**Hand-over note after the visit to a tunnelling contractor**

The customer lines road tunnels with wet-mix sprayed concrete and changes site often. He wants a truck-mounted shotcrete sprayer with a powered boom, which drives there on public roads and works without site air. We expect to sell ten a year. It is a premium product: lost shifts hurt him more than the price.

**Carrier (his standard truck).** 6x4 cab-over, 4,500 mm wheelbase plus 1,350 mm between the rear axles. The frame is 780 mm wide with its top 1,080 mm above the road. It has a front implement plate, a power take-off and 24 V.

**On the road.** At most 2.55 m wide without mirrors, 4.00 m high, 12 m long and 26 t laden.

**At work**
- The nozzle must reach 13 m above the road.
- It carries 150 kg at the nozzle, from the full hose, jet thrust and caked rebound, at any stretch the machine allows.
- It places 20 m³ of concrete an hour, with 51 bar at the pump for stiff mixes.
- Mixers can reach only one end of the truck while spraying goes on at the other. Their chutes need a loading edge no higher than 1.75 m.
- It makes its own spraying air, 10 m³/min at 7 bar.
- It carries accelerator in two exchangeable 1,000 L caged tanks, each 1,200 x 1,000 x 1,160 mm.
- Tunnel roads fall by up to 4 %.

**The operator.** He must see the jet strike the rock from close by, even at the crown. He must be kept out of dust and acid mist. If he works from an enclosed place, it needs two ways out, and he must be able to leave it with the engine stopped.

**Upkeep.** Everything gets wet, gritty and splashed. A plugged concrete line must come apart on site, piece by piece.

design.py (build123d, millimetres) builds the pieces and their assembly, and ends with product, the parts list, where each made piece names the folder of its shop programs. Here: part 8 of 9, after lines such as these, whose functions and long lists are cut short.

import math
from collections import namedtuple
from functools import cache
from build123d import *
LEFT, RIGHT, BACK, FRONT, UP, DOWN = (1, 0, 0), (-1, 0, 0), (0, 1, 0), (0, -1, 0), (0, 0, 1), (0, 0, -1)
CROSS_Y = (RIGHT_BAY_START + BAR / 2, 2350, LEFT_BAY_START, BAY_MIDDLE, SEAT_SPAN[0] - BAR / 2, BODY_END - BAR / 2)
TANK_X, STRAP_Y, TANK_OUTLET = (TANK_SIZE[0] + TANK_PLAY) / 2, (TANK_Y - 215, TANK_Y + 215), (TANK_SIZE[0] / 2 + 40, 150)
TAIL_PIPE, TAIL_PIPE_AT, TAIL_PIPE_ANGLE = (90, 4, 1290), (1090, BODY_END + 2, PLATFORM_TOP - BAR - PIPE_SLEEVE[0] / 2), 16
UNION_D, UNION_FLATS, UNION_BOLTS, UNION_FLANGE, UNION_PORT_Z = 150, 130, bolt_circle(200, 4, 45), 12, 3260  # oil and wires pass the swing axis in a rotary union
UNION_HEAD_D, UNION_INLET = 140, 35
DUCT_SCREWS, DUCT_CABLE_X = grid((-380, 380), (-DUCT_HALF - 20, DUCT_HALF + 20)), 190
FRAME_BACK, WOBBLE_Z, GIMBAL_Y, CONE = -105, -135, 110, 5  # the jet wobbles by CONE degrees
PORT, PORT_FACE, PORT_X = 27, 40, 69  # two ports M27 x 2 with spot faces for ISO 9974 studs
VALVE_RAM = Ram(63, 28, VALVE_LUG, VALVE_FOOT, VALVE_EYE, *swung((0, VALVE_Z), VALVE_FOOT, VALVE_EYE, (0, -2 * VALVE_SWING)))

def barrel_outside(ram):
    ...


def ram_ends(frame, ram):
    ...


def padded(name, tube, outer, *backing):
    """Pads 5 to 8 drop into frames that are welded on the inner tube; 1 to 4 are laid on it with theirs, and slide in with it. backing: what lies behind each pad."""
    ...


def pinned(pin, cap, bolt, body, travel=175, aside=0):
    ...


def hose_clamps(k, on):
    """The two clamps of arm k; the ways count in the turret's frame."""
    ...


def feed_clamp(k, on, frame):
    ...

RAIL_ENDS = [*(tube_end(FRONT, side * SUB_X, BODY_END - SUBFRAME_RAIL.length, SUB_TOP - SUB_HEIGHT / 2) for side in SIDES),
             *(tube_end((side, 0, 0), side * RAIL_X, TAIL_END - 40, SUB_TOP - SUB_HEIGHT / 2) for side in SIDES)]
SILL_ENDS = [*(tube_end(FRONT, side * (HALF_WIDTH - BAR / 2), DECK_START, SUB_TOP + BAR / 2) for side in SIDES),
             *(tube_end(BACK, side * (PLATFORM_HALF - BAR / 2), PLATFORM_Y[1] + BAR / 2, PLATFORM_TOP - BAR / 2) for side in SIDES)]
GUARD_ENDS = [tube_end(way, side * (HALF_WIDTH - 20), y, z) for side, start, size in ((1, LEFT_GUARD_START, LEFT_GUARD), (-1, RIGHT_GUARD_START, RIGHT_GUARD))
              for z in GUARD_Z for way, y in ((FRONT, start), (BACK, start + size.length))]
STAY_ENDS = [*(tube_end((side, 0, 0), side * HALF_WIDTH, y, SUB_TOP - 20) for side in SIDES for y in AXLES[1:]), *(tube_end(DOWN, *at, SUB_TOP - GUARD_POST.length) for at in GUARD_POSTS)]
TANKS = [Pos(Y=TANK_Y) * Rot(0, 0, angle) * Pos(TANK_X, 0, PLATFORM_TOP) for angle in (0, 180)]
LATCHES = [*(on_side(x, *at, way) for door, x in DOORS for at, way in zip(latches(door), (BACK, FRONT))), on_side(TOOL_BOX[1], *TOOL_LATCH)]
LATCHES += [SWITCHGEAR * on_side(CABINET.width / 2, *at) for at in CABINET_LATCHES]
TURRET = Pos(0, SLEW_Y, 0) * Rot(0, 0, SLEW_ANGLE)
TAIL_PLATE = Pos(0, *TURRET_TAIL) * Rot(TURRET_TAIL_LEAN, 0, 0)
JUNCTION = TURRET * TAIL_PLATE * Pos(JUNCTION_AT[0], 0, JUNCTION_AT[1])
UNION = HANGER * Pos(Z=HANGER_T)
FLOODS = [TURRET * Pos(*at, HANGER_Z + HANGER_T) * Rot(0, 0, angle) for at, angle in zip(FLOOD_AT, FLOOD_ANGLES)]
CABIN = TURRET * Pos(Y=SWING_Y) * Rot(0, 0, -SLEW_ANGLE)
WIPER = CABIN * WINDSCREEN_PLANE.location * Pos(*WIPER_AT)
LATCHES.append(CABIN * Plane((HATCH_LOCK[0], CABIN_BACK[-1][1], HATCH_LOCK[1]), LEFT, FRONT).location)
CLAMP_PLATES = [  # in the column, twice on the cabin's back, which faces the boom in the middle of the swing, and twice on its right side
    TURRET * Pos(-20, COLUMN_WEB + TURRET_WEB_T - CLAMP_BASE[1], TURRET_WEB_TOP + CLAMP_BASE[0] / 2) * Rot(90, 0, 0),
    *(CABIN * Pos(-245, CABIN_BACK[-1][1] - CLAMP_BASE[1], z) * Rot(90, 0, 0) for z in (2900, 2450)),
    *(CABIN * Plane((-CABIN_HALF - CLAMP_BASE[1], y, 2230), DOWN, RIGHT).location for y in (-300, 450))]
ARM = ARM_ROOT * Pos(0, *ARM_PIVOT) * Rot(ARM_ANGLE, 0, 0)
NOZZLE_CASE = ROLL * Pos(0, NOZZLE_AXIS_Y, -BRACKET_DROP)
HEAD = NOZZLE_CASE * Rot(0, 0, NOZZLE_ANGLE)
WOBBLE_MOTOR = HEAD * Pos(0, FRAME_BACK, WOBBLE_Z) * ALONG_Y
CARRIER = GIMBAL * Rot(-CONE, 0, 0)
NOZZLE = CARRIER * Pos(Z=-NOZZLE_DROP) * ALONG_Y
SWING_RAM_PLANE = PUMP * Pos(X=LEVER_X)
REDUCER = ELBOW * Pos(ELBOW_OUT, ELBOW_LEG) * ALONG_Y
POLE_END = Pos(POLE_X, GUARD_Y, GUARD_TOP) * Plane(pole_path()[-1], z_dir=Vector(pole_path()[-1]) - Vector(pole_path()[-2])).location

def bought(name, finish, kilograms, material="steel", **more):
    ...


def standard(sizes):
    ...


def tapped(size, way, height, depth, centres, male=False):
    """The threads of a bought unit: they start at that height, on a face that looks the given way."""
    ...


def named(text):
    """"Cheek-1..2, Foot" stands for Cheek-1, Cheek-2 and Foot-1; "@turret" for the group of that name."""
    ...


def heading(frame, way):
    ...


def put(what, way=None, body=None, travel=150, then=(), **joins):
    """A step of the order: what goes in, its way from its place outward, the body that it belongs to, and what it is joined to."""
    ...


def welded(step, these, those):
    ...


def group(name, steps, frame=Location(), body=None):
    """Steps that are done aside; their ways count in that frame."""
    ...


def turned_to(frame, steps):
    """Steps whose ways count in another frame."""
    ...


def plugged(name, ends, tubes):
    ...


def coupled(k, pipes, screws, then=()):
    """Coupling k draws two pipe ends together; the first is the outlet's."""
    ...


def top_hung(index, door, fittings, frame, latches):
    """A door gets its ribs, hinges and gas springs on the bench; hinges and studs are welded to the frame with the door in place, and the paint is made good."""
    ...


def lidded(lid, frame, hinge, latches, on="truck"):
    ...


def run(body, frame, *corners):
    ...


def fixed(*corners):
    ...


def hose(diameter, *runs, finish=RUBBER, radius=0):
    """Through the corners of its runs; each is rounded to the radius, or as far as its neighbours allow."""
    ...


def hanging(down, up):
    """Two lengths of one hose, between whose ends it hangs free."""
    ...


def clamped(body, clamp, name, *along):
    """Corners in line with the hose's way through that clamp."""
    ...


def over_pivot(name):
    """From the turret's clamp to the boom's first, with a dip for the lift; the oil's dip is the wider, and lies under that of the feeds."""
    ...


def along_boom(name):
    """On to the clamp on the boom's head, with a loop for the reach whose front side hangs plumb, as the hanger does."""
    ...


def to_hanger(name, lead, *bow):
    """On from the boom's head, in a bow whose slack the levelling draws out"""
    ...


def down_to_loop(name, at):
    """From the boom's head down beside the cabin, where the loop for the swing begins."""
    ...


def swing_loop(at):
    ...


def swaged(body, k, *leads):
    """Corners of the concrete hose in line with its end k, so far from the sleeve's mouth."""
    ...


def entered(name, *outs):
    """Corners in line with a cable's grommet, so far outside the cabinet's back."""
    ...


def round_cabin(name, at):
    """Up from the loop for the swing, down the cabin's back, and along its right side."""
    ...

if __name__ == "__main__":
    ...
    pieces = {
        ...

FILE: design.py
        "Guard lamp": bought("headlamp 24 V 70 W", "#b9b8b0 plastic", 1.5, "PC", threads=tapped(8, FRONT, 0, 20, [(0, 0)])),
        **standard({"Cover washer": "ISO7089 M20", "Wear plate screw": "ISO4762 M12x45", "Tie rod": "ROD M20x880", "Tie nut": "ISO4032 M20",
                    "Conveyor seal": "ORING 220x4", "Flap seal": "ORING 178x5"}),
    }

    wheel_sets = {**{f"{side} front wheel": f"Front tyre-{k}, Front wheel-{k}" for k, side in enumerate(("left", "right"), 1)},
                  **{f"{place} wheel": f"Rear tyre-{2 * k - 1}..{2 * k}, Twin wheel-{k}" for k, place in enumerate(("left middle", "right middle", "left rear", "right rear"), 1)}}
    carrier = "Chassis, Cab, Cab trim, Screen, Bumper, Lamp bar, Signal lamps, Extinguisher, Fuel tank"
    truck = put(", ".join([carrier, *wheel_sets.values()]), None, [body for body, parts in {"truck": carrier, **wheel_sets}.items() for _ in named(parts)])

    subframe = [
        put("Subframe rail-1"), put("Cross member-1..6", UP, weld="Subframe rail-1"), put("Subframe rail-2", DOWN, weld="Cross member-1..6"),
        put("Sill-1", LEFT, weld="Cross member-1..6"), put("Sill-2", RIGHT, weld="Cross member-1..6"), put("Ring seat", UP, weld="Subframe rail-1..2"),
        put("Seat web-1..2", DOWN, weld="Ring seat, Subframe rail-1..2"), put("Seat floor", DOWN, weld="Seat web-1..2, Subframe rail-1..2"),
        *(put(f"Outrigger-{k}", DOWN, weld=f"Cross member-{k}, Subframe rail-2") for k in range(1, len(CROSS_Y) + 1)), put("Pump hanger, Pump cradle", DOWN, weld="Subframe rail-1"),
        *(put(f"Cradle outrigger-{2 * k - 1}..{2 * k}", DOWN, travel=200, weld=f"Cross member-{k}, Subframe rail-1") for k in (1, 2)), put("Lance steady-2..5", DOWN, travel=250, weld="Subframe rail-2"),
        put("Tie plate-1..4", DOWN, weld="Subframe rail-1"), put("Tie plate-5..8", DOWN, weld="Subframe rail-2"),
        put("Mudguard stay-1..2", DOWN, weld="Subframe rail-1, Sill-1"), put("Mudguard stay-3..4", DOWN, weld="Subframe rail-2, Sill-2"),
        put("Stabilizer beam", DOWN, weld="Subframe rail-1..2"), put("Leg sleeve-1..2", DOWN, weld="Stabilizer beam"),
        put("Sleeve lid-1", LEFT, weld="Leg sleeve-1"), put("Sleeve lid-2", RIGHT, weld="Leg sleeve-2"),
        put("Deck", UP, weld="Sill-1, Cross member-1..3"), put("Alley floor", UP, weld="Cross member-3..5"), put("Front floor", UP, weld="Sill-2, Cross member-1..4"),

        put("Rear floor", UP, weld="Sill-2, Cross member-4..6"), put("Left floor", UP, weld="Sill-1, Cross member-3..6"), put("Cabin cradle-1..2", UP, weld="Deck"),
        put("Mudguard-1", DOWN, weld="Mudguard stay-1..2"), put("Mudguard-2", DOWN, weld="Mudguard stay-3..4"), put("Mudguard lip-1", LEFT, weld="Mudguard-1"), put("Mudguard lip-2", RIGHT, weld="Mudguard-2"),  # stitch welds
        put("Guard post-1..2", DOWN, weld="Sill-1"), put("Guard post-3..4", DOWN, weld="Sill-2"), put("Left guard-1..2", LEFT, weld="Guard post-1..2"), put("Right guard-1..2", RIGHT, weld="Guard post-3..4"),
        put("Tool box hanger-1..2", DOWN, weld="Cross member-3"), put("Tool box", DOWN, weld="Tool box hanger-1..2"), put("Tool box end-1..2", DOWN, weld="Tool box"),
        put("Tail beam-1", BACK, weld="Subframe rail-1"), put("Tail beam-2", BACK, weld="Subframe rail-2"), put("Tail cross", BACK, weld="Tail beam-1..2"),
        put("Platform post-1", UP, weld="Tail beam-1"), put("Platform post-2", UP, weld="Tail beam-2"), put("Platform post-3..4", UP, weld="Tail cross"),
        put("Platform bar-1", UP, weld="Platform post-1..2"), put("Platform bar-2", UP, weld="Platform post-3..4"), put("Platform side-1..2", UP, weld="Platform bar-1..2"),
        *(put(f"Corner plate-{k}", UP, weld=on) for k, on in enumerate((tube for bar in (1, 2) for side in (1, 2) for tube in (f"Platform bar-{bar}", f"Platform side-{side}")), 1)),
        put("Tank stop-3", UP, weld="Platform bar-2"), *(put(f"Post gusset-{k}", FRONT, weld=f"Platform post-{k + 2}, Tail beam-{k}") for k in (1, 2)),
        put("Tank stop-1..2", UP, weld="Platform bar-1"), put("Lamp bracket-1", DOWN, weld="Tail beam-1"), put("Lamp bracket-2", DOWN, weld="Tail beam-2"), put("Lamp cage-1", BACK, weld="Lamp bracket-1"), put("Lamp cage-2", BACK, weld="Lamp bracket-2"),
        put("Tray hanger-1..2", DOWN, weld="Stabilizer beam"), put("Tray", DOWN, weld="Tray hanger-1..2"), put("Underrun bar", DOWN, weld="Tray")]
    deck_line = [
        group("deck line", [
            put("Line pipe-1"), put("Line pipe-2", BACK), put("Hose end-3", FRONT), put("Hose end-4", BACK), *coupled(4, "Hose end-3, Line pipe-1", "Head screw-59..60"),
            *coupled(5, "Line pipe-1..2", "Head screw-61..62"), *coupled(6, "Line pipe-2, Hose end-4", "Head screw-63..64")]),
        put("@deck line", LEFT, None, 80, [(DOWN, 500)]), *(put(f"Steady bar-{2 * k + 1}..{2 * k + 2}", LEFT, None, 20, [(DOWN, 400)], clamp=f"Line pipe-{k}") for k in (1, 2)),
        put("Head screw-19..26", LEFT, None, 60, [(DOWN, 400)])]
    legs = [step for k, (body, out, inward) in enumerate((("left leg", LEFT, RIGHT), ("right leg", RIGHT, LEFT)), 1) for step in (
        group(body, [put(f"Leg-{k}"), put(f"Leg foot-{k}", DOWN, weld=f"Leg-{k}"), put(f"Leg barrel-{k}, Leg rod-{k}", UP, ["truck", body], 900),
                     put(f"Leg pin-{k}", out), put(f"Medium cap-{k + 7}", inward), put(f"Cap bolt-{k + 14}", inward)], body=body),
        put(f"@{body}", DOWN, travel=950), put(f"Sleeve pin-{k}", out), *(put(part, inward, None, 50, [(FRONT, 150), (DOWN, 900)]) for part in (f"Medium cap-{k + 9}", f"Cap bolt-{k + 16}")))]
    tail = [
        *plugged("Rail", RAIL_ENDS, "Subframe rail-1..2, Tail cross, Tail cross"), *plugged("Sill", SILL_ENDS, "Sill-1..2, Platform side-1..2"),
        *plugged("Guard", GUARD_ENDS, ", ".join(f"{side} guard-{k}" for side in ("Left", "Right") for k in (1, 1, 2, 2))), *plugged("Stay", STAY_ENDS, "Mudguard stay-1..4, Guard post-1..4"),
        put("Tail lamp-1..2", DOWN), put("Bay roof screw-1..4", FRONT, travel=40), put("Reflector-7..8", LEFT, glue="Lamp bracket-1"), put("Reflector-9..10", RIGHT, glue="Lamp bracket-2"),
        put("Reflector-1..4", LEFT, glue="Sill-1"), put("Reflector-5..6", RIGHT, glue="Sill-2"), put("Dosing pump", RIGHT, travel=2200), put("Vessel", RIGHT), put("Plate bolt-1..4", UP, travel=30), put("Plate bolt-5..8", UP, travel=740)]
    tanks = [
        put("Tank pallet-1, Tank bottle-1", UP), put("Tank pallet-2, Tank bottle-2", UP),
        {**put("Strap-1..2", tie="Platform side-1..2, Tank pallet-1..2"), "words": {"in_place": "tied"}}, put("Ratchet-1..2", RIGHT)]

    bays = [
        put("Bay post-1..3, Bay post-6..7", UP, weld="Front floor"), put("Bay post-4..5, Bay post-8", UP, weld="Rear floor"), put("Bay post-9..12", UP, weld="Left floor"),
        put("Right rail-1", UP, weld="Bay post-1..5"), put("Right rail-2", UP, weld="Bay post-6..8"), put("Left rail-1", UP, weld="Bay post-9..10"), put("Left rail-2", UP, weld="Bay post-11..12"),
        put("Right wall-1", UP, weld="Bay post-6..7, Right rail-2"), put("Right wall-2", UP, weld="Bay post-7..8, Right rail-2"), put("Front wall", UP, weld="Bay post-1, Bay post-6"),
        put("Left wall", UP, weld="Bay post-11..12, Left rail-2"), put("Jamb", UP, weld="Left floor"), put("Left side", UP, weld="Left floor, Jamb"), put("Vent rim", LEFT, weld="Left side"),
        group("recess", [put("Recess"), put("Recess shelf", UP, travel=500, weld="Recess")]), put("@recess", UP),
        put("Niche-1..2", BACK), put("Rear wall", UP, weld="Bay post-5, Bay post-8, Bay post-10, Bay post-12, Cross member-6, Platform side-1..2, Niche-1..2"),
        group("tail pipe", [put("Tail pipe"), put("Pipe sleeve-1..2", BACK, travel=1400, weld="Tail pipe")], Rot(0, 0, TAIL_PIPE_ANGLE)),
        {**put("@tail pipe", heading(Rot(0, 0, TAIL_PIPE_ANGLE), BACK)), "joins": [["Tail pipe-1", "Rear wall-1", "weld"], *([f"Pipe sleeve-{k}", f"Platform bar-{k}", "weld"] for k in (1, 2))]},
        put("Platform brace-1..2", BACK, weld="Platform bar-2, Tail cross"), put("Slope", UP, weld="Left wall, Left side, Recess"), put("Slope step-1..3", UP, weld="Slope"), put("Left roof", UP, weld="Left rail-1..2, Left side"),
        *(put(f"Keeper-{k}", heading(place, UP), weld=post) for k, (place, post) in enumerate(zip(LATCHES, named(
            "Bay post-2, Bay post-3, Bay post-2, Bay post-4, Bay post-3, Bay post-5, Bay post-4, Bay post-9, Jamb, Bay post-10, Bay post-9, Tool box end-2")), 1))]
    door_names = ["Cooler door", "Water door", "Compressor door", "Engine door", "Oil door", "Cabinet door"]
    door_latches = [[1], [2, 3], [4, 5], [6, 7], [8, 9], [10, 11]]
    door_fittings = ["Cooler grille-1..2", "", "Compressor grille", "Engine grille", "Oil grille", "Window frame"]
    door_frames = [*(("Right rail-1", f"Bay post-{k + 1}, Bay post-{k}") for k in range(1, 5)), ("Left side", "Bay post-9, Jamb"), ("Left rail-1", "Bay post-10, Bay post-9")]
    doors = [
        put("Right roof-1", UP), put("Right roof-2", UP), put("Bay roof screw-5..16", UP),
        *(step for k, parts in enumerate(zip(door_names, door_fittings, door_frames, door_latches)) for step in top_hung(k, *parts)),
        *lidded("Tool box lid", "Tool box", 1, [12])]
    door_trim = [
        put("Bay window", LEFT, "cabinet door", glue="Cabinet door"), put("Oil flap", LEFT, "oil door", glue="Oil door"), put("Door skirt-4..5", LEFT, "cabinet door", glue="Cabinet door"),
        put("Bay window edge", LEFT, "cabinet door", glue="Bay window"), put("Bay roof screw-31..34", RIGHT, "engine door"),
        *(put(f"Door skirt-{k}", RIGHT, door.lower(), glue=door) for k, door in enumerate(door_names[1:4], 1)),
        *(put(f"{name} rim", way, f"{name.lower()} door", weld=f"{name} grille") for name, way in (("Compressor", RIGHT), ("Engine", RIGHT), ("Oil", LEFT)))]
    bay_lamps = [put("Work lamp-1..2", BACK), put("Plate bolt-9", FRONT, None, 40, [(LEFT, 400)]), put("Plate bolt-10", FRONT, None, 40, [(RIGHT, 400)]),
                 put("Stop button", BACK, travel=40), put("Plate bolt-11", FRONT, travel=40)]

    machines = [
        put("Oil pumps", BACK, None, 95, [(RIGHT, 200), (DOWN, 600)]), put("Inclinometer-3", UP),
        put("Flange screw-1, Flange screw-4", BACK, None, 55, [(LEFT, 100), (DOWN, 600)]), put("Flange screw-2..3", BACK, None, 55, [(RIGHT, 100), (DOWN, 600)]),
        put("Oil cooler", UP, travel=1800), put("Compressor", UP, travel=1800), put("Washer", UP, None, 40, [(BACK, 600), (LEFT, 800)]),
        group("water tank", [
            put("Water shell"), put("Water side-1..2", UP, weld="Water shell"), put("Baffle-1..2", UP, weld="Water shell, Water side-1..2"), put("Water lid", UP, weld="Water shell, Water side-1..2"),
            put("Tank foot-1..2", DOWN, weld="Water shell"), put("Water filler, Dip tube", UP, travel=950, weld="Water lid")]), put("@water tank", UP, travel=1800),
        group("oil tank", [
            put("Oil shell"), put("Oil side, Oil back", UP, weld="Oil shell"), put("Oil spigot", RIGHT, weld="Oil back"), put("Oil lid", UP, weld="Oil shell, Oil side, Oil back"),
            put("Tank foot-3..4", DOWN, weld="Oil shell"), put("Oil filter", UP, weld="Oil lid")]), put("@oil tank", UP, None, 40, [(BACK, 180), (LEFT, 800)]),
        group("cabinet", [
            put("Cabinet body"), put("Cabinet frame", UP, travel=950, weld="Cabinet body"), put("Cabinet end-1..2", LEFT, weld="Cabinet body, Cabinet frame"), put("Tank foot-5..6", DOWN, weld="Cabinet end-1"),
            put("Keeper-13..14", FRONT, None, 80, [(LEFT, 200)], weld="Cabinet frame"), put("Cabinet seal", LEFT, glue="Cabinet frame"),
            put("Standoff-1..4", RIGHT, press="Cabinet body"), put("Controller, Valve board", LEFT, travel=450), put("Safety relay", LEFT, None, 100, [(DOWN, 200), (LEFT, 350)]), put("Bay roof screw-21..24, Board screw-1..4", LEFT, travel=450),
            put("Cable entry", RIGHT), put("Bay roof screw-17..20", RIGHT), *lidded("Cabinet front", "Cabinet body", 3, [13, 14])]),
        put("@cabinet", LEFT, travel=800), put("Valve bank, Auxiliary pumps", UP, None, 320, [(LEFT, 800)]),
        put("Floor bolt-1..8, Floor bolt-21..24", UP, travel=1800), put("Floor bolt-9..12, Floor bolt-17..20, Floor bolt-29..32", UP, None, 1000, [(LEFT, 800)]),
        put("Floor bolt-25..28", UP, None, 760, [(BACK, 100), (LEFT, 800)]), put("Floor bolt-13..16", UP, None, 760, [(BACK, 500), (LEFT, 800)])]

    slew_drive = [
        put("Dowel-1..2", UP, press="Ring seat"), put("Dowel-5..6", DOWN, press="Ring seat"), put("Slew race, Slew gear", UP, ["truck", "turret"]), put("Slew race screw-1..16", UP),
        put("Slew gearbox, Slew shaft", DOWN, ["truck", "slew pinion"]), put("Flange screw-5..8", DOWN),
        put("Pinion-1", UP, "slew pinion"), put("Large cap-5", UP, "slew pinion"), put("Cap bolt-5", UP, "slew pinion")]
    turret = group("turret", [
        put("Turret foot"), put("Slot trim", DOWN, glue="Turret foot"), put("Large lug-1..2", UP, weld="Turret foot"), put("Pin stop-3", RIGHT, weld="Large lug-2"), put("Turret cheek-1..2", UP, weld="Turret foot"),
        put("Turret web-1..2", UP, weld="Turret foot, Turret cheek-1..2"), put("Turret tail", FRONT, weld="Turret cheek-1..2"),
        put("Pin boss-1", LEFT, weld="Turret cheek-1"), put("Pin boss-2", RIGHT, weld="Turret cheek-2"),
        put("Pin stop-1", RIGHT, weld="Pin boss-2"), *hose_clamps(1, "Turret cheek-1"), feed_clamp(1, "Turret web-1", TURRET), put("Junction box", FRONT), put("Plate bolt-12..15", heading(TAIL_PLATE, FRONT)),
        put("Lift barrel, Lift rod", UP, ["lift barrel", "lift rod"], 2400), *pinned("Large pin-1", "Large cap-3", "Cap bolt-3", "turret", 400)], TURRET, "turret")
    inner_boom = group("inner boom", [
        put("Inner boom"), put("Head plate", BACK, weld="Inner boom"), put("Head cheek-1..2", BACK, weld="Inner boom, Head plate"), put("Head floor", DOWN, weld="Head cheek-1..2, Inner boom"),
        put("Small lug-5", LEFT, weld="Head cheek-1"),
        put("Medium lug-1..2", DOWN, weld="Head floor"), put("Head lug-1..2", BACK, weld="Head plate"), put("Pin stop-6", RIGHT, weld="Medium lug-2"), put("Pin stop-7", BACK, weld="Head lug-2"), *hose_clamps(4, "Head cheek-1"),
        put("Bush boss-3", LEFT, weld="Head cheek-1"), put("Bush boss-4", RIGHT, weld="Head cheek-2"),
        *padded("Boom", "Inner boom", "boom", "pad shim"), put("Pivot bush-3", LEFT, press="Bush boss-3"), put("Pivot bush-4", RIGHT, press="Bush boss-4"), put("Grease nipple-3..4", FRONT, None, 30, [(DOWN, 300)])], TURRET, "inner boom")
    boom = group("boom", [
        put("Boom flange-1"), put("Boom web-1..2", UP, weld="Boom flange-1"), put("Boom flange-2", UP, weld="Boom web-1..2"),
        put("Lift saddle", DOWN, weld="Boom flange-1"), put("Large lug-3..4, Reach lug-1..2", DOWN, weld="Lift saddle"),
        put("Pin stop-4", RIGHT, weld="Large lug-4"), put("Pin stop-5", RIGHT, weld="Reach lug-2"),
        put("Boom heel-1", LEFT, weld="Boom flange-1..2, Lift saddle"), put("Boom heel-2", RIGHT, weld="Boom flange-1..2, Lift saddle"),
        put("Boom collar-1..3", BACK, travel=2600, weld="Boom flange-1..2"), put("Mouth plate-1", LEFT, weld="Boom flange-1..2"), put("Mouth plate-2", RIGHT, weld="Boom flange-1..2"),
        put("Reach steady", DOWN, weld="Boom flange-1"), put("Hose cover", UP, weld="Boom collar-1..3"), put("Bush boss-1", LEFT, weld="Boom heel-1"), put("Bush boss-2", RIGHT, weld="Boom heel-2"),
        *hose_clamps(2, "Boom web-1"), *hose_clamps(3, "Boom web-1"), put("Floor bolt-33..40", LEFT, travel=40), put("Floor bolt-41..48", RIGHT, travel=40),
        put("Pivot bush-1", LEFT, press="Bush boss-1"), put("Pivot bush-2", RIGHT, press="Bush boss-2"), put("Grease nipple-1..2", FRONT),
        inner_boom, put("@inner boom", BACK), *(put(f"Boom pad screw-{2 * k - 1}..{2 * k}", way) for k, way in enumerate((UP, LEFT, DOWN, RIGHT), 1)),
        put("Reach barrel, Reach rod", DOWN, ["reach barrel", "reach rod"]), put("Steady bar-1", DOWN), put("Head screw-15..16", DOWN, travel=50),
        *pinned("Medium pin-1", "Medium cap-1", "Cap bolt-7", "boom"), *pinned("Medium pin-2", "Medium cap-2", "Cap bolt-8", "inner boom"),
        put("Inclinometer-1, Wire sensor", LEFT), put("Boom lamp-1..2", UP), put("Plate bolt-16..17", UP, travel=30)], TURRET, "boom")
    hanger = group("hanger", [
        put("Hanger plate"), put("Hanger arm-1..2", UP, weld="Hanger plate"), put("Hanger tie", UP, weld="Hanger plate, Hanger arm-1..2"), put("Hanger lug-1..2", UP, weld="Hanger tie, Hanger plate"),
        put("Pin boss-3", LEFT, weld="Hanger arm-1"), put("Pin boss-4", RIGHT, weld="Hanger arm-2"), put("Ring guard", DOWN, weld="Hanger plate"),
        put("Pin stop-2", RIGHT, weld="Pin boss-4"), put("Pin stop-8", UP, weld="Hanger lug-2"), *(put(f"Hanger rib-{k}", UP, weld=f"Hanger arm-{k}, Hanger plate") for k in (1, 2)),
        put("Hanger hood", UP, weld="Hanger arm-1..2"), put("Inclinometer-2", LEFT),
        put("Dowel-3..4", DOWN, press="Hanger plate"), put("Dowel-7..8", UP, press="Hanger plate"), put("Swing gearbox, Swing shaft", UP, ["hanger", "swing pinion"]), put("Flange screw-9..12", UP),
        put("Pinion-2", DOWN, "swing pinion"), put("Large cap-6", DOWN, "swing pinion"), put("Cap bolt-6", DOWN, "swing pinion"),
        put("Floodlight-1..2", UP), put("Head screw-9..10", UP)], TURRET, "hanger")

    cabin_door = group("door", [
        put("Cabin door"), put("Door stiffener", RIGHT, weld="Cabin door"),
        *(welded(put(f"Hinge leaf-{k}, Hinge flap-{k}", LEFT, ["cabin", "door"]), f"Hinge flap-{k}", "Cabin door") for k in (13, 14, 15)),
        welded(put("Door lock, Door handle", LEFT, ["door", "door handle"]), "Door lock", "Cabin door")], CABIN, "door")
    cabin = [
        put("Cabin floor"), put("Cabin front", UP, weld="Cabin floor"), put("Cabin beam-1..2", FRONT, weld="Cabin front"),
        put("Door frame", LEFT, weld="Cabin floor, Cabin front, Cabin beam-1..2"), put("Cabin back", UP, weld="Cabin floor"), put("Pin stop-12", UP, travel=1700, weld="Cabin back"),
        put("Cabin left", LEFT, weld="Cabin floor, Cabin back, Door frame"), put("Cabin right", RIGHT, weld="Cabin floor, Cabin front, Cabin back, Cabin beam-1..2"),
        put("Cabin beam-3", UP, weld="Cabin right, Door frame"), put("Cabin roof", UP, weld="Cabin left, Cabin right, Cabin back, Cabin front, Door frame, Cabin beam-3"), put("Roof ring", UP, weld="Cabin roof"),
        put("Keeper-15", FRONT, weld="Pin stop-12"), *lidded("Cabin hatch", "Cabin back", 5, [15], "cabin"), put("Rain strip", LEFT, weld="Cabin left"), put("Grab rail", BACK, weld="Cabin front"), put("Cabin keel-1..2", DOWN, weld="Cabin floor"),
        *(feed_clamp(k, wall, CABIN) for k, wall in enumerate(("Cabin back", "Cabin back", "Cabin right", "Cabin right"), 2)),
        *(put(part, DOWN, None, 400, [(LEFT, 1100)]) for part in ("Hose duct", "Plate bolt-18..21")),
        put("Arm cheek-1..2", BACK, weld="Cabin front"), put("Arm shelf", BACK, weld="Arm cheek-1..2"), put("Medium lug-3..4", BACK, weld="Arm shelf"),
        put("Pin boss-5", LEFT, weld="Arm cheek-1"), put("Pin boss-6", RIGHT, weld="Arm cheek-2"), put("Lamp arm", BACK, weld="Cabin front"),
        put("Pin stop-9", BACK, weld="Medium lug-4"), put("Pin stop-11", RIGHT, weld="Pin boss-6"),
        put("Air unit", BACK, None, 400, [(UP, 200), (LEFT, 1000)]), put("Plate bolt-33..36", UP, None, 500, [(BACK, 400), (LEFT, 1000)]),
        put("Desk", UP, None, 200, [(FRONT, 200), (LEFT, 1000)]), put("Seat", UP, None, 200, [(BACK, 70), (LEFT, 900)]), put("Plate bolt-25..32", UP, None, 250, [(LEFT, 900)]),
        put("Arm valves", BACK), put("Plate bolt-53..56", BACK),
        put("Door seal", LEFT, glue="Door frame"), cabin_door, welded(put("@door", LEFT), "Hinge leaf-13..15", "Cabin left"), put("Cabin glass-1", LEFT, "door", glue="Cabin door"),
        *(put(part, RIGHT, "door handle", 100, [(FRONT, 450), (UP, 500), (RIGHT, 1100)]) for part in ("Door cam", "Small cap-4", "Plate bolt-52")), put("Cabin glass-2", RIGHT, glue="Cabin right"), put("Windscreen", BACK, glue="Cabin front"),
        put("Window edge-1", LEFT, "door", glue="Cabin glass-1"), put("Window edge-2", RIGHT, glue="Cabin glass-2"),
        put("Wiper motor, Wiper arm", heading(WIPER, UP), ["cabin", "wiper"]), put("Plate bolt-22..23", heading(WIPER, UP)),
        put("Work lamp-3", BACK), put("Plate bolt-24", FRONT, travel=40), put("Swing race, Swing gear", UP, ["hanger", "cabin"]), put("Roof screw-1..12", UP)]

    nozzle = group("nozzle", [
        put("Injection ring"), put("Carrier side-1..2", UP, weld="Injection ring"), put("Carrier web", UP, weld="Carrier side-1..2"), put("Carrier tail", FRONT, weld="Carrier web"),
        group("nozzle body", [put("Nozzle body"), put("Nozzle seal", BACK), put("Tip seal", BACK)], CARRIER), put("@nozzle body", FRONT), put("Nozzle nut", BACK), put("Nozzle tip", BACK),
        put("Hose end-2", FRONT), *turned_to(CARRIER.inverse(), coupled(3, "Nozzle body, Hose end-2", "Head screw-57..58", [(heading(CARRIER, FRONT), 300)]))], CARRIER, "nozzle")
    head = turned_to(ARM.inverse() * HEAD, [
        put("Nozzle case, Nozzle output", UP, ["roll bracket", "head"]), put("Head screw-35..38", UP, "roll bracket"),
        group("nozzle frame", [put("Nozzle frame"), put("King post", DOWN, weld="Nozzle frame")], HEAD, "head"), put("@nozzle frame", DOWN), put("Head screw-43..46", DOWN, "head"),
        put("Wobble motor, Wobble shaft", FRONT, ["head", "eccentric"]), put("Head screw-47..48", FRONT, "head"),
        group("eccentric", [put("Eccentric"), {**put("Wobble race, Wobble ball", BACK, ["eccentric", "nozzle"]), "joins": [["Wobble race-1", "Eccentric-1", "press"]]}], HEAD, "eccentric"),
        put("@eccentric", BACK, None, 40, [(DOWN, 200)]), put("Set screw", LEFT, "eccentric"),
        put("Gimbal block", DOWN, "gimbal"), put("Small cap-3", DOWN, "head"), put("Plate bolt-47", DOWN, "head"),
        nozzle, put("@nozzle", heading(Rot(-CONE, 0, 0), BACK), None, 25, [(DOWN, 300)]), put("Trunnion screw-1", LEFT, "gimbal"), put("Trunnion screw-2", RIGHT, "gimbal")])
    lance = group("lance", [
        put("Lance tube"), put("Lance plate", BACK, weld="Lance tube"), put("Small lug-3..4", UP, weld="Lance plate"), *padded("Arm", "Lance tube", "arm")], ARM, "lance")
    arm = group("arm", [
        put("Arm tube"), put("Arm collar", BACK, weld="Arm tube"), put("Arm heel-1, Hose clip-1..3, Hose union", LEFT, weld="Arm tube"), put("Arm heel-2, Lance steady-6..7", RIGHT, weld="Arm tube"),
        put("Arm saddle", DOWN, weld="Arm tube"), put("Medium lug-5..6", DOWN, weld="Arm saddle"), put("Pin stop-10", RIGHT, weld="Medium lug-6"), put("Small lug-1..2, Lance steady", UP, weld="Arm tube"),
        put("Bush boss-5", LEFT, weld="Arm heel-1"), put("Bush boss-6", RIGHT, weld="Arm heel-2"),
        put("Pivot bush-5", LEFT, press="Bush boss-5"), put("Pivot bush-6", RIGHT, press="Bush boss-6"), put("Grease nipple-5..6", FRONT),
        lance, put("@lance", BACK, travel=3300), put("Plate bolt-37..38", UP), put("Plate bolt-39..40", LEFT), put("Plate bolt-41..42", DOWN), put("Plate bolt-43..44", RIGHT),
        put("Lance barrel, Lance rod", UP, ["arm", "lance"]), put("Steady bar-2", UP), put("Head screw-17..18", UP, travel=50),
        *pinned("Small pin-1", "Small cap-1", "Plate bolt-45", "arm"), *pinned("Small pin-2", "Small cap-2", "Plate bolt-46", "lance"),
        group("arm line", [
            put("Line pipe-3"), put("Hose end-9", heading(ARM, FRONT)), put("Hose end-10", heading(ARM, BACK)),
            *coupled(9, "Hose end-9, Line pipe-3", "Head screw-69..70"), *coupled(10, "Line pipe-3, Hose end-10", "Head screw-71..72")], body="arm"),
        put("@arm line", RIGHT, travel=200), put("Steady bar-7..8", RIGHT, clamp="Line pipe-3"), put("Head screw-27..30", RIGHT, travel=50),
        put("Roll case, Roll output", BACK, ["lance", "roll bracket"]), put("Head screw-31..34", BACK, "lance"), put("Roll bracket", BACK, "roll bracket"), put("Head screw-39..42", BACK, "roll bracket"),
        *head], ARM, "arm")

    valve = group("valve", [
        put("S tube"), put("Seat ring", RIGHT, weld="S tube"), put("Journal", LEFT, weld="S tube"), put("Swing arm", RIGHT, weld="Seat ring"), put("Valve shaft", RIGHT, weld="Swing arm"),
        put("Rubber spring", RIGHT), put("Cutting ring", RIGHT, "cutting ring")], body="valve")
    cylinders = group("cylinders", [
        put("Box trough"), put("Box front", LEFT, weld="Box trough"), put("Box back", RIGHT, weld="Box trough"),
        put("Reel post", RIGHT, weld="Box back"), put("Reel axle", RIGHT, weld="Reel post"), put("Reel arm", RIGHT, weld="Reel axle"), put("Pump valves", RIGHT), put("Floor bolt-55..56", RIGHT), put("Drain plug", RIGHT),
        put("Drive barrel-1, Drive rod-1", RIGHT, ["truck", "rear piston"], 900), put("Drive barrel-2, Drive rod-2", RIGHT, ["truck", "front piston"]), put("Flange screw-25..32", RIGHT),
        put("Piston-1..2", LEFT, ["rear piston", "front piston"]),
        put("Spacer shell-2", DOWN, "rear piston", clamp="Drive rod-1, Piston-1"), put("Spacer shell-1", UP, "rear piston", clamp="Drive rod-1, Piston-1"),
        put("Spacer shell-4", DOWN, "front piston", 35, [(BACK, 90), (UP, 250)], clamp="Drive rod-2, Piston-2"), put("Spacer shell-3", UP, "front piston", clamp="Drive rod-2, Piston-2"),
        put("Head screw-77..78", UP, "rear piston"), put("Head screw-79..80", UP, "front piston"),
        group("box lid", [put("Box lid"), put("Cover handle-2", UP, weld="Box lid")]), put("@box lid", UP), put("Plate bolt-48..49", UP),
        *(step for k in (1, 2) for step in (
            group(f"conveyor {k}", [put(f"Conveyor-{k}"), *(step for end, way in ((2 * k - 1, LEFT), (2 * k, RIGHT)) for step in (put(f"Conveyor collar-{end}", way, weld=f"Conveyor-{k}"), put(f"Conveyor seal-{end}", way)))]),
            put(f"@conveyor {k}", LEFT, travel=780)))])
    reel = group("reel", [
        put("Reel drum"), put("Reel star-1", LEFT, weld="Reel drum"), put("Reel star-2", RIGHT, weld="Reel drum"), put("Reel rim-1", LEFT, weld="Reel star-1"), put("Reel rim-2", RIGHT, weld="Reel star-2")], body="reel")
    pump = group("pump", [
        put("Valve wall"), put("Bush boss-7", RIGHT, weld="Valve wall"), put("Hopper shell-1", LEFT, weld="Valve wall"), put("Hopper shell-2", LEFT, weld="Valve wall, Hopper shell-1"),
        put("Grate ledge-1", UP, weld="Hopper shell-1"), put("Grate ledge-2", UP, weld="Hopper shell-2"), put("Outlet wall", LEFT, weld="Hopper shell-1..2"),
        put("Hopper rim-1", UP, weld="Hopper shell-1, Valve wall, Outlet wall"), put("Hopper rim-2", UP, weld="Hopper shell-2, Valve wall, Outlet wall"), put("Hopper band", FRONT, weld="Hopper shell-2"),
        put("Swing bracket", RIGHT, weld="Valve wall"), put("Valve lug-1..2", UP, weld="Swing bracket"), put("Swing gusset-1..2", RIGHT, weld="Valve wall, Swing bracket"),
        put("Dump seat", DOWN, weld="Hopper shell-1..2"), put("Pump arm-1", DOWN, weld="Valve wall"), put("Reducer arm", LEFT, weld="Pump arm-1"), put("Reducer eye", UP, weld="Reducer arm"),
        put("Pump mount", BACK, weld="Pump arm-1"), put("Pump arm-2", DOWN, weld="Pump mount"), put("Pump gusset-1", UP, weld="Pump arm-1, Pump mount"), put("Pump gusset-2", UP, weld="Pump arm-2, Pump mount"),
        put("Pump arm end-1", FRONT, weld="Pump arm-1"), put("Pump arm end-2", FRONT, weld="Pump arm-2"),
        put("Guard beam", FRONT, weld="Pump arm-1..2"), put("Guard end-1..2", UP, weld="Guard beam"), put("Lamp hood-1..2, Marker pole", UP, weld="Guard beam"), put("Splash board-1", UP, weld="Hopper rim-1..2"),
        put("Splash board-2", UP, weld="Hopper rim-1..2, Splash board-1"),
        put("Pivot bush-7", RIGHT, press="Bush boss-7"), put("Shaft seal", LEFT, travel=700, press="Bush boss-7"), put("Grease nipple-7", FRONT),
        put("Wear plate", LEFT, travel=700), put("Wear plate screw-1..6", RIGHT), valve, put("@valve", LEFT, travel=900),
        group("lever", [put("Lever hub"), put("Valve lever-1..2", RIGHT, weld="Lever hub")], body="valve"), put("@lever", RIGHT),
        put("Valve nut", RIGHT, "valve"), put("Valve barrel, Valve rod", FRONT, ["valve barrel", "valve rod"], 130, [((0, -0.7, 0.7), 70), (UP, 150), (RIGHT, 300)]),
        put("Valve pin-1", LEFT, None, 83, [(FRONT, 320), (UP, 150), (RIGHT, 400)]), put("Valve pin-2", LEFT, "valve", 83, [(UP, 150), (RIGHT, 400)]),
        put("Medium cap-12..13", RIGHT, ["truck", "valve"]), put("Cap bolt-19..20", RIGHT, ["truck", "valve"]),
        group("outlet", [put("Outlet cover"), put("Outlet housing", LEFT, weld="Outlet cover"), put("Accumulator seat", UP, weld="Outlet housing, Outlet cover"),
                         put("Journal seal", RIGHT), put("Outlet bush", RIGHT, press="Outlet housing"), put("Journal wiper", RIGHT, press="Outlet housing"), put("Grease nipple-8", FRONT)]),
        put("Cover gasket", LEFT), put("Cover washer-1..10", LEFT), put("@outlet", LEFT), put("Tie bolt-17..26", LEFT),
        group("flap", [put("Dump flap"), put("Flap seal", UP, glue="Dump flap")], body="dump flap"), put("@flap", DOWN), put("Dowel-9", DOWN, press="Dump seat"), put("Flap screw-1..2", DOWN, ["flap screw", "pivot screw"]),
        put("Sill plug-5", LEFT, travel=40, press="Reducer arm"), put("Outlet reducer", heading(REDUCER, DOWN), None, 220, [(LEFT, 200)]), put("Outlet elbow", LEFT), put("Head screw-49..52", LEFT), put("Hose end-1", heading(REDUCER, UP)),
        *coupled(1, "Outlet elbow, Outlet reducer", "Head screw-53..54"), *coupled(2, "Outlet reducer, Hose end-1", "Head screw-55..56"),
        group("agitator", [put("Agitator shaft"), *(put(f"Paddle-{k}", way, weld="Agitator shaft") for k, way in enumerate((UP, FRONT, DOWN, BACK), 1))], body="agitator"), put("@agitator", UP, travel=800),
        put("Agitator motor, Agitator drive", RIGHT, ["truck", "agitator"]), put("Agitator bearing, Agitator stub", LEFT, ["truck", "agitator"]), put("Head screw-73..74", RIGHT), put("Head screw-75..76", LEFT),
        put("Accumulator", LEFT), put("Floor bolt-51..54", UP), group("grate", [put("Grate"), put("Vibrator", UP), put("Floor bolt-49..50", UP)]),
        put("Grate buffer-1..4", UP), put("@grate", UP), put("Floor bolt-57..60", UP),
        cylinders, put("@cylinders", RIGHT), put("Tie rod-1..4", RIGHT, travel=900), put("Tie nut-17..20", RIGHT),
        reel, put("@reel", RIGHT), put("Reel brake", RIGHT), put("Medium cap-7", RIGHT), put("Cap bolt-14", RIGHT),
        *plugged("Pole", [POLE_END], "Marker pole"), put("Guard lamp-1..2", FRONT), put("Plate bolt-50..51", BACK, travel=40),
        group("pump cover", [put("Pump cover"), put("Cover handle", UP, weld="Pump cover"), put("Cover latch-1", FRONT, weld="Pump cover")]), put("@pump cover", FRONT), put("Bay roof screw-25..30", UP)])

    # Concrete, air, accelerator, fuel and water. Loops in the alley give the boom and the lance their strokes
    # From the boom's head to the cabin's back each feed has 5 m of free hose, where the ends of the swing ask for 3.3 m
    feeds = [
        # Concrete
        hose(85, swaged("truck", 1, 0, 230), fixed((640, -780, 340), (520, -350, 1000), (520, 580, 1140)), swaged("truck", 3, 410, 0), radius=300),
        # From the deck's pipes to the turret
        hose(85, swaged("truck", 4, 0, 160), fixed((-195, 4950, 1100), (-200, 5600, 1100), (-130, 6145, 1090)), run("turret", TURRET, (105, -165, 1800)),
             clamped("turret", CLAMP_PLATES[0], "concrete", -200, 285), run("turret", TURRET, (400, -1100, 3000)), swaged("turret", 5, 390, 0), radius=300),
        # Along the boom
        hose(85, swaged("turret", 6, 0), along_boom("concrete")[1:], swaged("inner boom", 7, 0), radius=300),
        # Round the cabin to the arm's pipe
        hanging(hose(85, swaged("inner boom", 8, 0, 520), swing_loop((-950, 550)), radius=300),
                hose(85, round_cabin("concrete", (-520, -1020)), run("arm", ARM, (-400, 200, -330)), swaged("arm", 9, 300, 0), radius=300)),
        # The loop to the nozzle
        hose(85, swaged("arm", 10, 0, 260), run("arm", ARM, (-545, 3245, -365), (-525, 2155, -455), (-520, 1740, -1195)),
             run("lance", ARM, (-520, 2205, -1510), (-450, 2805, -640), (-330, 3570, -875)), swaged("nozzle", 2, 280, 0), radius=300),
        # Air
        hanging(hose(40, fixed((-740, 4509, 1700), (-740, 4649, 1700), (-640, 4900, 1520), (-560, 5000, 1500), (-270, 5000, 1500), (-270, 5000, 1190), (-270, 5750, 1190), (-40, 6140, 1190)),
                     run("turret", TURRET, (35, -140, 1800)), clamped("turret", CLAMP_PLATES[0], "air", -200, 285), run("turret", TURRET, (315, -1140, 3065)), down_to_loop("air", (-870, 600)), radius=300),
                hose(40, round_cabin("air", (-620, -930)), run("cabin", CABIN, (-300, 1000, 2600)), run("arm", ARM, (60, 350, 380), (165, 720, 40), (165, 2750, 40), (200, 2900, -350),
                     (-320, 2585, -345), (-440, 2005, -1155)), run("lance", ARM, (-380, 2325, -1465), (-410, 2840, -545), (150, 3255, -870), (330, 3665, -1110)), run("nozzle", NOZZLE, (-390, 0, 0),
                     (-PORT_X, 0, 0)), radius=250)),
        # Accelerator
        hanging(hose(28, fixed((590, 7570, 940), (590, 7570, 1038), (450, 7250, 1040), (200, 7050, 740), (60, 6540, 665), (0, 6170, 875), (-30, 6200, 1200)), run("turret", TURRET, (-5, -200, 1800)),
                     clamped("turret", CLAMP_PLATES[0], "accelerator", -200, 285), run("turret", TURRET, (255, -1100, 3000)), down_to_loop("accelerator", (-815, 635)), radius=300),
                hose(28, round_cabin("accelerator", (-680, -880)), run("cabin", CABIN, (-270, 1135, 2760)), run("arm", ARM, (40, 480, 405), (120, 655, 50), (125, 2982, 48), (125, 3080, 48)), radius=250)),
        # Accelerator: the loop to the nozzle
        hose(28, run("arm", ARM, (125, 3160, 48), (125, 3340, 48), (340, 3340, -40), (420, 2950, -200), (420, 2450, -560)), run("lance", ARM, (420, 2780, -760), (420, 3200, -330),
             (330, 3560, -70), (345, 3890, -190)), run("nozzle", NOZZLE, (560, 0, 0), (PORT_X, 0, 0)), finish="#e6e2d6 rubber", radius=300),
        # Right tank to the filter
        hose(40, run("truck", TANKS[1], (TANK_OUTLET[0], 0, TANK_OUTLET[1]), (TANK_OUTLET[0], 0, -220)), fixed((-1000, 7450, 1360), (-870, 7280, 1330), (-870, 7280, 1190))),
        # Left tank to the dosing pump
        hose(40, run("truck", TANKS[0], (TANK_OUTLET[0], 0, TANK_OUTLET[1]), (TANK_OUTLET[0], 0, -220)), fixed((770, 7320, 1220), (500, 7355, 980), (130, 7435, 1000), (300, 7570, 815), (300, 7570, 740))),
        # Filter to the dosing pump
        hose(40, fixed((-780, 7360, 800), (-675, 7452, 800), (-400, 7500, 1000), (-100, 7570, 960), (-100, 7570, 820))),
        # Water to the washer
        hose(28, fixed((-1040, 3470, 2260), (-1040, 3470, 2358), (-800, 3300, 2550), (-640, 2650, 2550), (-200, 2650, 2550), (-85, 3265, 1470), (-100, 4700, 1335), (300, 4885, 1400),
             (580, 5070, 1460), (570, 4575, 1490), (575, 3920, 1475), (640, 3790, 1500), (720, 3790, 1500))),
        # Diesel to the compressor's engine, and its return
        hose(16, fixed((-800, 3500, 1110), (-800, 3500, 1170), (-660, 3730, 1190), (-660, 3730, 1450), (-605, 3950, 1700), (-570, 4600, 1700), (-570, 5600, 1700), (-630, 5600, 1700))),
        # Wash-down hose
        hose(24, fixed((780, 3790, 1660), (780, 3790, 1742), (600, 4000, 2100), (600, 5200, 2045), (620, 5990, 1900), (620, 6780, 1900), (750, 6810, 1700), (750, 6810, 1380),
             (750, 7010, 1380), (800, 7000, 1100), (800, 6950, 560), (830, 7450, 560), (830, 7420, 1250), (860, 6960, 1250), (860, 6930, 590), (890, 7400, 590), (890, 7380, 1200),
             (920, 6990, 1200), (920, 6960, 620), (950, 7330, 620), (950, 7330, 1100), (970, 7340, 1265), (970, 7340, 1344)), radius=250)]

    oil_lines = [
        # Suction
        hose(76, fixed((553, 4400, 1410), (287, 4400, 1410), (230, 4200, 1100), (230, 3400, 1080), (230, 2950, 600), (150, 2415, 594), (150, 2415, 860))),
        # Pressure
        hose(36, fixed((150, 2190, 1060), (150, 2190, 1185), (-80, 2200, 1175), (-85, 2430, 1130), (-100, 3300, 1185), (-120, 4515, 1185), (140, 4890, 1210), (150, 4890, 1550), (620, 4985, 1545), (1130, 5100, 1630), (1116, 5304, 1630),
             (1116, 5430, 1630))),
        # Return to the cooler
        hose(36, fixed((684, 5540, 1680), (684, 5540, 1804), (680, 5150, 1850), (640, 5140, 1390), (405, 5130, 1365), (370, 4530, 1425), (-270, 2580, 1360), (-420, 2095, 1435),
             (-660, 2100, 1420), (-1020, 2076, 1500), (-1020, 1950, 1500))),
        # Cooler to the filter
        hose(36, fixed((-1020, 1950, 1700), (-1020, 2076, 1700), (-660, 2100, 1520), (-350, 2120, 1520), (-135, 2555, 1405), (230, 4675, 1450), (320, 4985, 1485), (610, 5030, 1525),
             (670, 5030, 1850), (700, 4845, 2375), (890, 4480, 2134), (890, 4480, 2003))),
        # Slew
        hose(28, fixed((684, 5430, 1630), (684, 5332, 1630), (685, 5170, 1560), (280, 5170, 1480), (225, 5105, 1050), (150, 5440, 880), (52, 5440, 880))),
        # Lift
        hose(30, fixed((732, 5430, 1630), (732, 5330, 1630), (750, 5135, 1575), (280, 5020, 1430), (170, 5055, 1200), (260, 5630, 1200), (105, 6170, 1200)),
             run("turret", TURRET, (-130, -155, 1600), (-40, -165, 1850), (15, 5, 1935), (310, -35, 1890)), run("lift barrel", TURRET, (215, 170, 1800), (145, 170, 1800))),
        # Reach
        hose(30, fixed((780, 5430, 1630), (780, 5400, 1630), (805, 5070, 1565), (150, 5025, 1505), (90, 5070, 1145), (245, 5700, 1150), (75, 6140, 1165)),
             run("turret", TURRET, (-95, -135, 2700), (-80, -195, 3040), (425, -960, 3070)), over_pivot("reach"), run("boom", TURRET, (440, 1180, 3213), (330, 730, 3213), (99, 730, 3213)), radius=250),
        # Level
        hose(30, fixed((828, 5430, 1630), (828, 5270, 1630), (900, 5090, 1600), (190, 5070, 1550), (145, 5085, 1085), (190, 5750, 1095), (40, 6135, 1130)),
             run("turret", TURRET, (-65, -125, 2700), (15, -180, 3025), (390, -945, 3115)), to_hanger("level", 175, (470, 3685, 3760), (-195, 3745, 3910), (240, 4280, 3810)),
             run("level barrel", TURRET, (295, 4410, 3666), (134, 4410, 3666)), radius=250),
        # Swing
        hose(30, fixed((876, 5430, 1630), (876, 5310, 1630), (930, 5170, 1445), (5, 5190, 1350), (125, 4850, 1055), (120, 5610, 1130), (-70, 6175, 1125)),
             run("turret", TURRET, (-30, -160, 2005), (-60, -180, 2665), (-100, -230, 3060), (370, -980, 3085)), to_hanger("swing", 150, (350, 3730, 3420), (530, 4020, 3490), (470, 4030, 3820)),
             run("hanger", TURRET, (395, 4160, 3830), (395, 4313, 3830)), radius=250),
        # Supply of the rotary union
        hose(40, fixed((924, 5430, 1630), (924, 5300, 1630), (880, 4990, 1630), (95, 5000, 1490), (180, 5000, 995), (150, 5705, 1070), (80, 6210, 1050)),
             run("turret", TURRET, (-115, -195, 2700), (-140, -260, 3055), (320, -1000, 3080)), to_hanger("supply", 175, (130, 3590, 3820), (-90, 3885, 3520), (245, 4060, 3525)),
             run("hanger", UNION, (225, 0, UNION_INLET), (UNION_HEAD_D / 2, 0, UNION_INLET)), radius=250),
        # From the union through the duct, and outside the cabin to the arm's valves
        hose(40, run("cabin", CABIN, (-UNION_FLATS / 2, 0, UNION_PORT_Z), (-650, 0, UNION_PORT_Z), (-620, 400, 3220), (-460, 620, 2950), (-455, 740, 2450), (-440, 740, 1540), (-70, 740, 1540)), radius=150),
        # Left leg
        hose(20, fixed((972, 5650, 1630), (972, 5720, 1630), (800, 5900, 1750), (640, 6050, 1600), (630, 6750, 1720), (655, 6770, 1515), (645, 6750, 1270), (1010, 6825, 1275),
             (1160, 6826, 1222), (1160, 6826, 1027))),
        # Right leg
        hose(20, fixed((1020, 5650, 1630), (1020, 5760, 1630), (900, 5895, 1800), (625, 6080, 1535), (585, 6775, 1690), (640, 6800, 1400), (640, 6800, 1180), (520, 6980, 1000),
             (-520, 6980, 1000), (-705, 6850, 1180), (-995, 6790, 1250), (-1160, 6826, 1208), (-1160, 6826, 1028))),
        # Dosing motor
        hose(24, fixed((1068, 5650, 1630), (1068, 5734, 1630), (830, 5905, 1850), (640, 6060, 1690), (585, 6775, 1720), (690, 6805, 1455), (690, 6790, 1195), (760, 7000, 1100),
             (880, 7160, 685), (835, 7545, 715), (724, 7570, 690), (640, 7570, 690)), radius=200),
        # Washer motor
        hose(24, fixed((924, 5540, 1680), (924, 5540, 1800), (900, 5200, 2050), (1050, 4100, 2050), (1020, 3790, 1597), (1020, 3790, 1515))),
        # Emergency pump
        hose(20, fixed((780, 5860, 1690), (780, 5860, 1758), (760, 5700, 1850), (732, 5540, 1748), (732, 5540, 1680))),

        # Supply of the concrete pump
        hose(36, fixed((150, 1630, 835), (150, 1630, 709), (440, 1480, 700), (450, -900, 700), (300, -1250, 330), (-100, -1600, 330), (-200, -1850, 800), (-680, -1900, 850), (-680, -2264, 850),
             (-680, -2390, 850))),
        # Front piston
        hose(24, fixed((-705, -2500, 860), (-790, -2500, 860), (-900, -2480, 880), (-1000, -2455, 803), (-1000, -2455, 719))),
        # Rear piston
        hose(24, fixed((-705, -2440, 860), (-800, -2440, 860), (-860, -2300, 900), (-850, -2205, 803), (-850, -2205, 719))),
        # S-valve
        hose(20, fixed((-625, -2390, 910), (-625, -2310, 910), (-600, -2300, 1120), (-100, -1980, 1150)),
             run("valve barrel", ram_ends(SWING_RAM_PLANE, VALVE_RAM)[0], *((0, 130, -barrel_outside(VALVE_RAM) / 2 - out) for out in (100, 0)))),
        # Agitator
        hose(24, fixed((-670, -2550, 905), (-670, -2690, 905), (-300, -2700, 1000), (-100, -2330, 1110), (110, -2330, 1110))),
        # Accumulator
        hose(24, fixed((-670, -2550, 845), (-670, -2700, 845), (100, -2700, 850), (1000, -2700, 900), (1150, -2700, 1150), (1150, -2560, 1575), (1095, -2330, 1585), (1095, -2330, 1495)),
             radius=200),
        # Tilt
        hose(24, run("cabin", CABIN, (-20, 740, 1605), (-20, 740, 1689), (-20, 900, 1700), (235, 1150, 1795)), run("tilt barrel", CABIN, (313, 1230, 1975), (189, 1230, 1975))),
        # Lance
        hose(24, run("cabin", CABIN, (35, 740, 1605), (35, 740, 1689), (200, 760, 1700), (360, 1020, 1720), (350, 1230, 2150)), run("arm", ARM, (175, 410, 130), (212, 675, 170),
             (77, 675, 170))),
        # Roll
        hose(24, run("cabin", CABIN, (90, 740, 1605), (90, 740, 1685), (145, 890, 1725), (385, 1175, 1745), (375, 1230, 2150)), run("arm", ARM, (110, 700, -45), (110, 2750, -45),
             (110, 2850, -330), (-400, 2645, -320), (-430, 2040, -1185)), run("lance", ARM, (-430, 2320, -1345), (-370, 2780, -545), (145, 3420, -635), (180, 3500, -260), (95, 3500, -260)),
             radius=200),
        # Nozzle tilt
        hose(24, run("cabin", CABIN, (145, 740, 1605), (145, 740, 1805), (-10, 850, 1765), (275, 1115, 1795), (360, 1220, 1955)), run("arm", ARM, (140, 700, -45), (140, 2785, 10),
             (130, 2905, -360), (-365, 2600, -455), (-380, 1980, -1295)), run("lance", ARM, (-455, 2310, -1410), (-395, 2810, -530), (170, 3250, -550), (200, 3400, -100), (100, 3500, 200)),
             run("roll bracket", NOZZLE_CASE, (0, -136, 260), (0, -52, 260)), radius=200),
        # Wobble
        hose(24, run("cabin", CABIN, (200, 740, 1605), (200, 740, 1720), (195, 860, 1805), (360, 1095, 1670), (390, 1425, 2160)), run("arm", ARM, (245, 690, -45), (260, 2740, -75),
             (185, 2890, -440), (-370, 2485, -280), (-430, 1920, -1235)), run("lance", ARM, (-440, 2350, -1625), (-390, 2875, -565), (-510, 3845, -885), (-655, 4025, -585)),
             run("head", WOBBLE_MOTOR, (0, 0, -254), (0, 0, -170)), radius=200)]

    # Cables go on from one unit to the next
    wires = [
        # Battery to the fuses
        hose(20, fixed((390, 2470, 700), (320, 2470, 700), (250, 2800, 800), (80, 3200, 1100), (40, 4900, 1100), (260, 4960, 1575), (495, 4935, 1410), (615, 4955, 1355), (680, 5180, 1375),
             (610, 5600, 1400), (600, 6200, 1425)), entered("battery", 100, -130), fixed((830, 6400, 1700), (730, 6503, 1820), (730, 6503, 1910))),
        # Turret: supply, stop circuit and CAN
        hose(24, fixed((730, 6530, 1910), (730, 6530, 1820), (880, 6440, 1700)), entered("turret", -180, 135), fixed((590, 5635, 1445), (840, 5100, 1395),
             (725, 5055, 1405), (105, 5145, 1515), (60, 5110, 1025), (130, 5710, 1005), (10, 6180, 1070)), run("turret", TURRET, (-70, -210, 2725), (-50, -465, 2950), (-115, -660, 3010)),
             run("turret", JUNCTION, (-120, -65, -229), (-120, -65, -145))),
        # Slip ring: supply, stop circuit and CAN, in a spiral guard
        hose(44, run("turret", JUNCTION, (-40, -65, -145), (-30, -80, -300)), run("turret", TURRET, (185, -995, 3030)), to_hanger("cable", 220, (15, 3605, 3455), (-370, 3965, 3570)),
             run("hanger", UNION, (0, -200, UNION_INLET), (0, -UNION_HEAD_D / 2, UNION_INLET)), finish="#d9a441 plastic", radius=250),
        # Slip ring to the desk
        hose(18, run("cabin", CABIN, (UNION_FLATS / 2, 0, UNION_PORT_Z), (DUCT_CABLE_X, 0, UNION_PORT_Z), (DUCT_CABLE_X, 210, UNION_PORT_Z), (-460, 210, 3270), (-470, 300, 3120), (-470, 540, 2450), (-470, 540, 1650),
             (-150, 420, 1650), (-50, 420, 1650))),
        # Safety relay to the controller
        hose(10, fixed((730, 6638, 1910), (730, 6638, 1871), (855, 6405, 1820), (730, 6293, 1821), (730, 6293, 1910))),
        # Controller to the valve board
        hose(8, fixed((730, 6240, 1910), (730, 6240, 1902), (770, 6290, 1790), (740, 6368, 1744), (712, 6368, 1744))),
        # Safety relay to the valve board
        hose(8, fixed((758, 6520, 1960), (786, 6520, 1960), (810, 6500, 1850), (800, 6355, 1780), (740, 6358, 1688), (712, 6358, 1688))),
        # Valve board to the dump valve
        hose(8, fixed((712, 6440, 1688), (750, 6440, 1688), (780, 6342, 1580)), entered("dump valve", -80, 70), fixed((645, 6200, 1560), (645, 5505, 1605), (665, 5195, 1720), (440, 5075, 1330), (70, 4950, 1300),
             (20, 5075, 1150), (20, 2700, 1150), (20, 1500, 1085), (-80, 800, 1085), (-465, 700, 1135), (-495, -900, 1065), (-420, -1250, 340), (-275, -1600, 340), (-325, -1760, 920),
             (-690, -1950, 960), (-700, -2300, 1040), (-590, -2410, 1000), (-590, -2410, 935))),
        # Valve board to the enable valve
        hose(8, fixed((712, 6410, 1688), (745, 6410, 1688), (765, 6313, 1600)), entered("enable valve", -65, 85), fixed((590, 6200, 1520), (600, 5750, 1600), (680, 5700, 1800), (684, 5610, 1756), (684, 5610, 1730))),
        # Controller to the valve bank
        hose(10, fixed((730, 6187, 1910), (730, 6187, 1871), (790, 6284, 1620)), entered("valve bank", -90, 60), fixed((620, 6025, 1520), (660, 5750, 1650), (780, 5720, 1820), (780, 5610, 1763), (780, 5610, 1730))),
        # Slew encoder
        hose(10, fixed((828, 5610, 1730), (828, 5610, 1765), (800, 5400, 1850), (720, 5190, 1600), (620, 5195, 1485), (105, 5165, 1710), (275, 5165, 1165), (200, 5400, 800), (0, 5440, 790),
             (0, 5440, 830))),
        # Truck's inclinometer
        hose(10, fixed((-30, 5440, 830), (-30, 5440, 790), (-205, 5300, 820), (-250, 5140, 1145), (-200, 5140, 1400), (-240, 5360, 1360), (-240, 5360, 1308))),
        # Left leg's sensor
        hose(10, fixed((972, 5610, 1730), (972, 5610, 1780), (800, 5900, 1900), (620, 6050, 1760), (615, 6760, 1790), (630, 6850, 1500), (630, 6850, 1265), (1010, 6850, 1275), (1183, 6822, 1250),
             (1183, 6822, 1027))),
        # Right leg's sensor
        hose(10, fixed((1020, 5610, 1730), (1020, 5610, 1780), (830, 5900, 1930), (635, 6050, 1790), (630, 6760, 1820), (665, 6860, 1500), (665, 6835, 1200), (520, 7000, 1030), (-520, 7000, 1030),
             (-705, 6870, 1200), (-1000, 6820, 1285), (-1183, 6822, 1250), (-1183, 6822, 1027))),
        # Swing encoder
        hose(10, run("hanger", TURRET, (304, 3950, 3610), (304, 3950, 3645), (330, 4100, 3830), (395, 4300, 3954), (395, 4365, 3914), (395, 4365, 3879))),
        # Emergency and grease pumps
        hose(14, fixed((730, 6557, 1910), (730, 6557, 1840), (920, 6480, 1700)), entered("emergency pump", -220, 70), fixed((635, 6400, 1370), (635, 6200, 1385), (630, 5860, 1400), (705, 5860, 1400))),
        # Compressor
        hose(12, fixed((730, 6584, 1910), (730, 6584, 1820), (800, 6487, 1640)), entered("compressor", -100, 110), fixed((575, 6440, 1390), (570, 6100, 1385), (625, 5635, 1450), (725, 5325, 1475),
             (655, 5160, 1435), (-625, 5130, 1590), (-615, 5400, 1420), (-618, 5700, 1420), (-660, 5700, 1420))),
        # Fans
        hose(12, fixed((-660, 4100, 1420), (-618, 4100, 1420), (-600, 4300, 1420), (-600, 4880, 1420), (-420, 4880, 1400), (-405, 4400, 1355), (-450, 2300, 1365), (-565, 2060, 1375),
             (-700, 1900, 1500), (-778, 1660, 1688), (-820, 1660, 1688))),
        # Tail stop button
        hose(12, fixed((730, 6611, 1910), (730, 6611, 1820), (800, 6516, 1640)), entered("tail stop", -100, 70), fixed((645, 6625, 1400), (625, 6750, 1350),
             (630, 6750, 1150), (500, 7030, 1060), (-560, 7030, 1060), (-960, 6947, 1150), (-960, 6947, 1825))),
        # Tail lamps, from the truck's own harness
        hose(12, fixed((200, 6450, 900), (200, 6520, 900), (210, 6650, 780), (240, 6900, 780), (330, 7150, 1020), (420, 7690, 1060), (740, 7840, 1150), (740, 7900, 1150))),
        # Right tail lamp
        hose(10, fixed((740, 7960, 1075), (740, 7960, 1040), (400, 7990, 980), (-400, 7990, 980), (-740, 7960, 1040), (-740, 7960, 1075))),
        # Work lamps
        hose(10, fixed((1010, 5860, 1640), (1010, 5860, 1673), (1150, 6000, 2400), (1050, 6700, 2750), (1220, 6815, 2780), (1195, 6870, 2780), (1020, 6885, 2780), (1010, 6885, 2780))),
        # Right work lamp
        hose(10, fixed((-890, 6560, 2360), (-890, 6560, 2393), (-1050, 6700, 2750), (-1220, 6770, 2775), (-1205, 6855, 2775), (-1035, 6885, 2780), (-1010, 6885, 2780))),
        # Concrete pump: supply, stop circuit and CAN
        hose(14, fixed((758, 6560, 2000), (860, 6560, 2000), (960, 6500, 1750)), entered("concrete pump", -260, 90), fixed((605, 6430, 1335), (595, 6100, 1330), (625, 5600, 1360), (630, 5085, 1365),
             (-10, 5100, 1325), (0, 5085, 1105), (0, 2700, 1150), (0, 1500, 1080), (-100, 800, 1075), (-450, 700, 1120), (-480, -900, 1050), (-400, -1250, 340), (-250, -1600, 340),
             (-300, -1760, 945), (-670, -1950, 985), (-680, -2300, 1065), (-590, -2450, 1030), (-590, -2450, 935))),
        # Vibrator: each lead in its own guard hose
        *(hose(16, fixed((602, -2035 - k, 1538), (602, -2035 - k, 1594), (650, -2330 - k, 1800), (950, -2300 - k, 1800), (1020 + k, -2050, 1600 - k), (900, -1780, 1370 - k), (500, -1800, 1150 - k), (-90, -1900, 1150 - k),
               (-560, -1960, 1220 - k), (-640, -2330, 1200 - k), (-590 - k, -2490, 1060), (-590 - k, -2490, 935)), radius=250) for k in (0, 30)),
        # Pendant
        hose(10, fixed((1125, -1325, 1340), (1125, -1325, 1305), (1000, -1600, 1150), (800, -1750, 800), (0, -1800, 875), (-650, -1930, 1030), (-720, -2350, 1090), (-590, -2530, 1030), (-590, -2530, 935)),
             radius=200),
        # Left guard lamp, from the truck's own harness
        hose(10, fixed((-650, -1398, 900), (-650, -1460, 900), (-760, -1900, 770), (-760, -2760, 770), (600, -2770, 780), (750, -2880, 800), (810, -2885, 815), (845, -2885, 815))),
        # Right guard lamp, likewise
        hose(10, fixed((-700, -1392, 900), (-700, -1460, 900), (-780, -1900, 770), (-780, -2750, 770), (-770, -2885, 815), (-845, -2885, 815))),
        # Lift inclinometer, with a sag for the lift
        hose(10, run("turret", JUNCTION, (120, -65, -145), (120, -65, -180)), run("turret", TURRET, (250, -720, 3100), (320, -600, 3195), (315, -330, 2800), (315, 300, 3495)),
             run("boom", TURRET, (273, 640, 3530), (238, 640, 3530)), radius=150),
        # Wire sensor
        hose(10, run("boom", TURRET, (224, 670, 3530), (224, 790, 3530), (370, 930, 3370), (235, 2530, 3440), (225, 2760, 3530), (225, 2795, 3530))),
        # Boom lamps
        hose(10, run("turret", JUNCTION, (40, -65, -145), (40, -65, -180)), run("turret", TURRET, (80, -560, 3150), (80, -620, 3500), (80, -720, 3750)), run("boom", TURRET, (0, -300, 3780),
             (-100, 400, 3800), (-130, 605, 3900), (-130, 640, 3900))),
        # Front boom lamp
        hose(10, run("boom", TURRET, (-15, 700, 3900), (20, 700, 3900), (275, 1025, 3830), (135, 1700, 3830), (130, 1935, 3900), (130, 1970, 3900))),
        # Level inclinometer
        hose(10, run("hanger", UNION, (0, UNION_HEAD_D / 2, UNION_INLET), (0, 110, UNION_INLET)),
             run("hanger", TURRET, (200, 4500, 3545), (200, 4585, 3745), (302, 4495, 3720), (300, 4300, 3700), (320, 4100, 3635), (304, 4020, 3580), (304, 3980, 3580))),
        # Right floodlight
        hose(10, run("hanger", UNION, (-UNION_HEAD_D / 2, 0, UNION_INLET), (-120, 0, UNION_INLET)),
             run("hanger", TURRET, (-120, 4510, 3510), (150, 4520, 3515), (200, 4600, 3730), (330, 4515, 3745), (350, 4564, 3769), (353, 4573, 3769))),
        # Left floodlight
        hose(10, run("hanger", FLOODS[1], (0, 0, 368), (0, 0, 405)), run("hanger", TURRET, (200, 4600, 3860), (-200, 4550, 3860)), run("hanger", FLOODS[0], (0, -120, 320), (0, -50, 320))),
        # Air unit
        hose(12, run("cabin", CABIN, (-50, 400, 1500), (-380, 400, 1470), (-400, -300, 1470), (-250, -330, 1600), (-250, -400, 1600))),
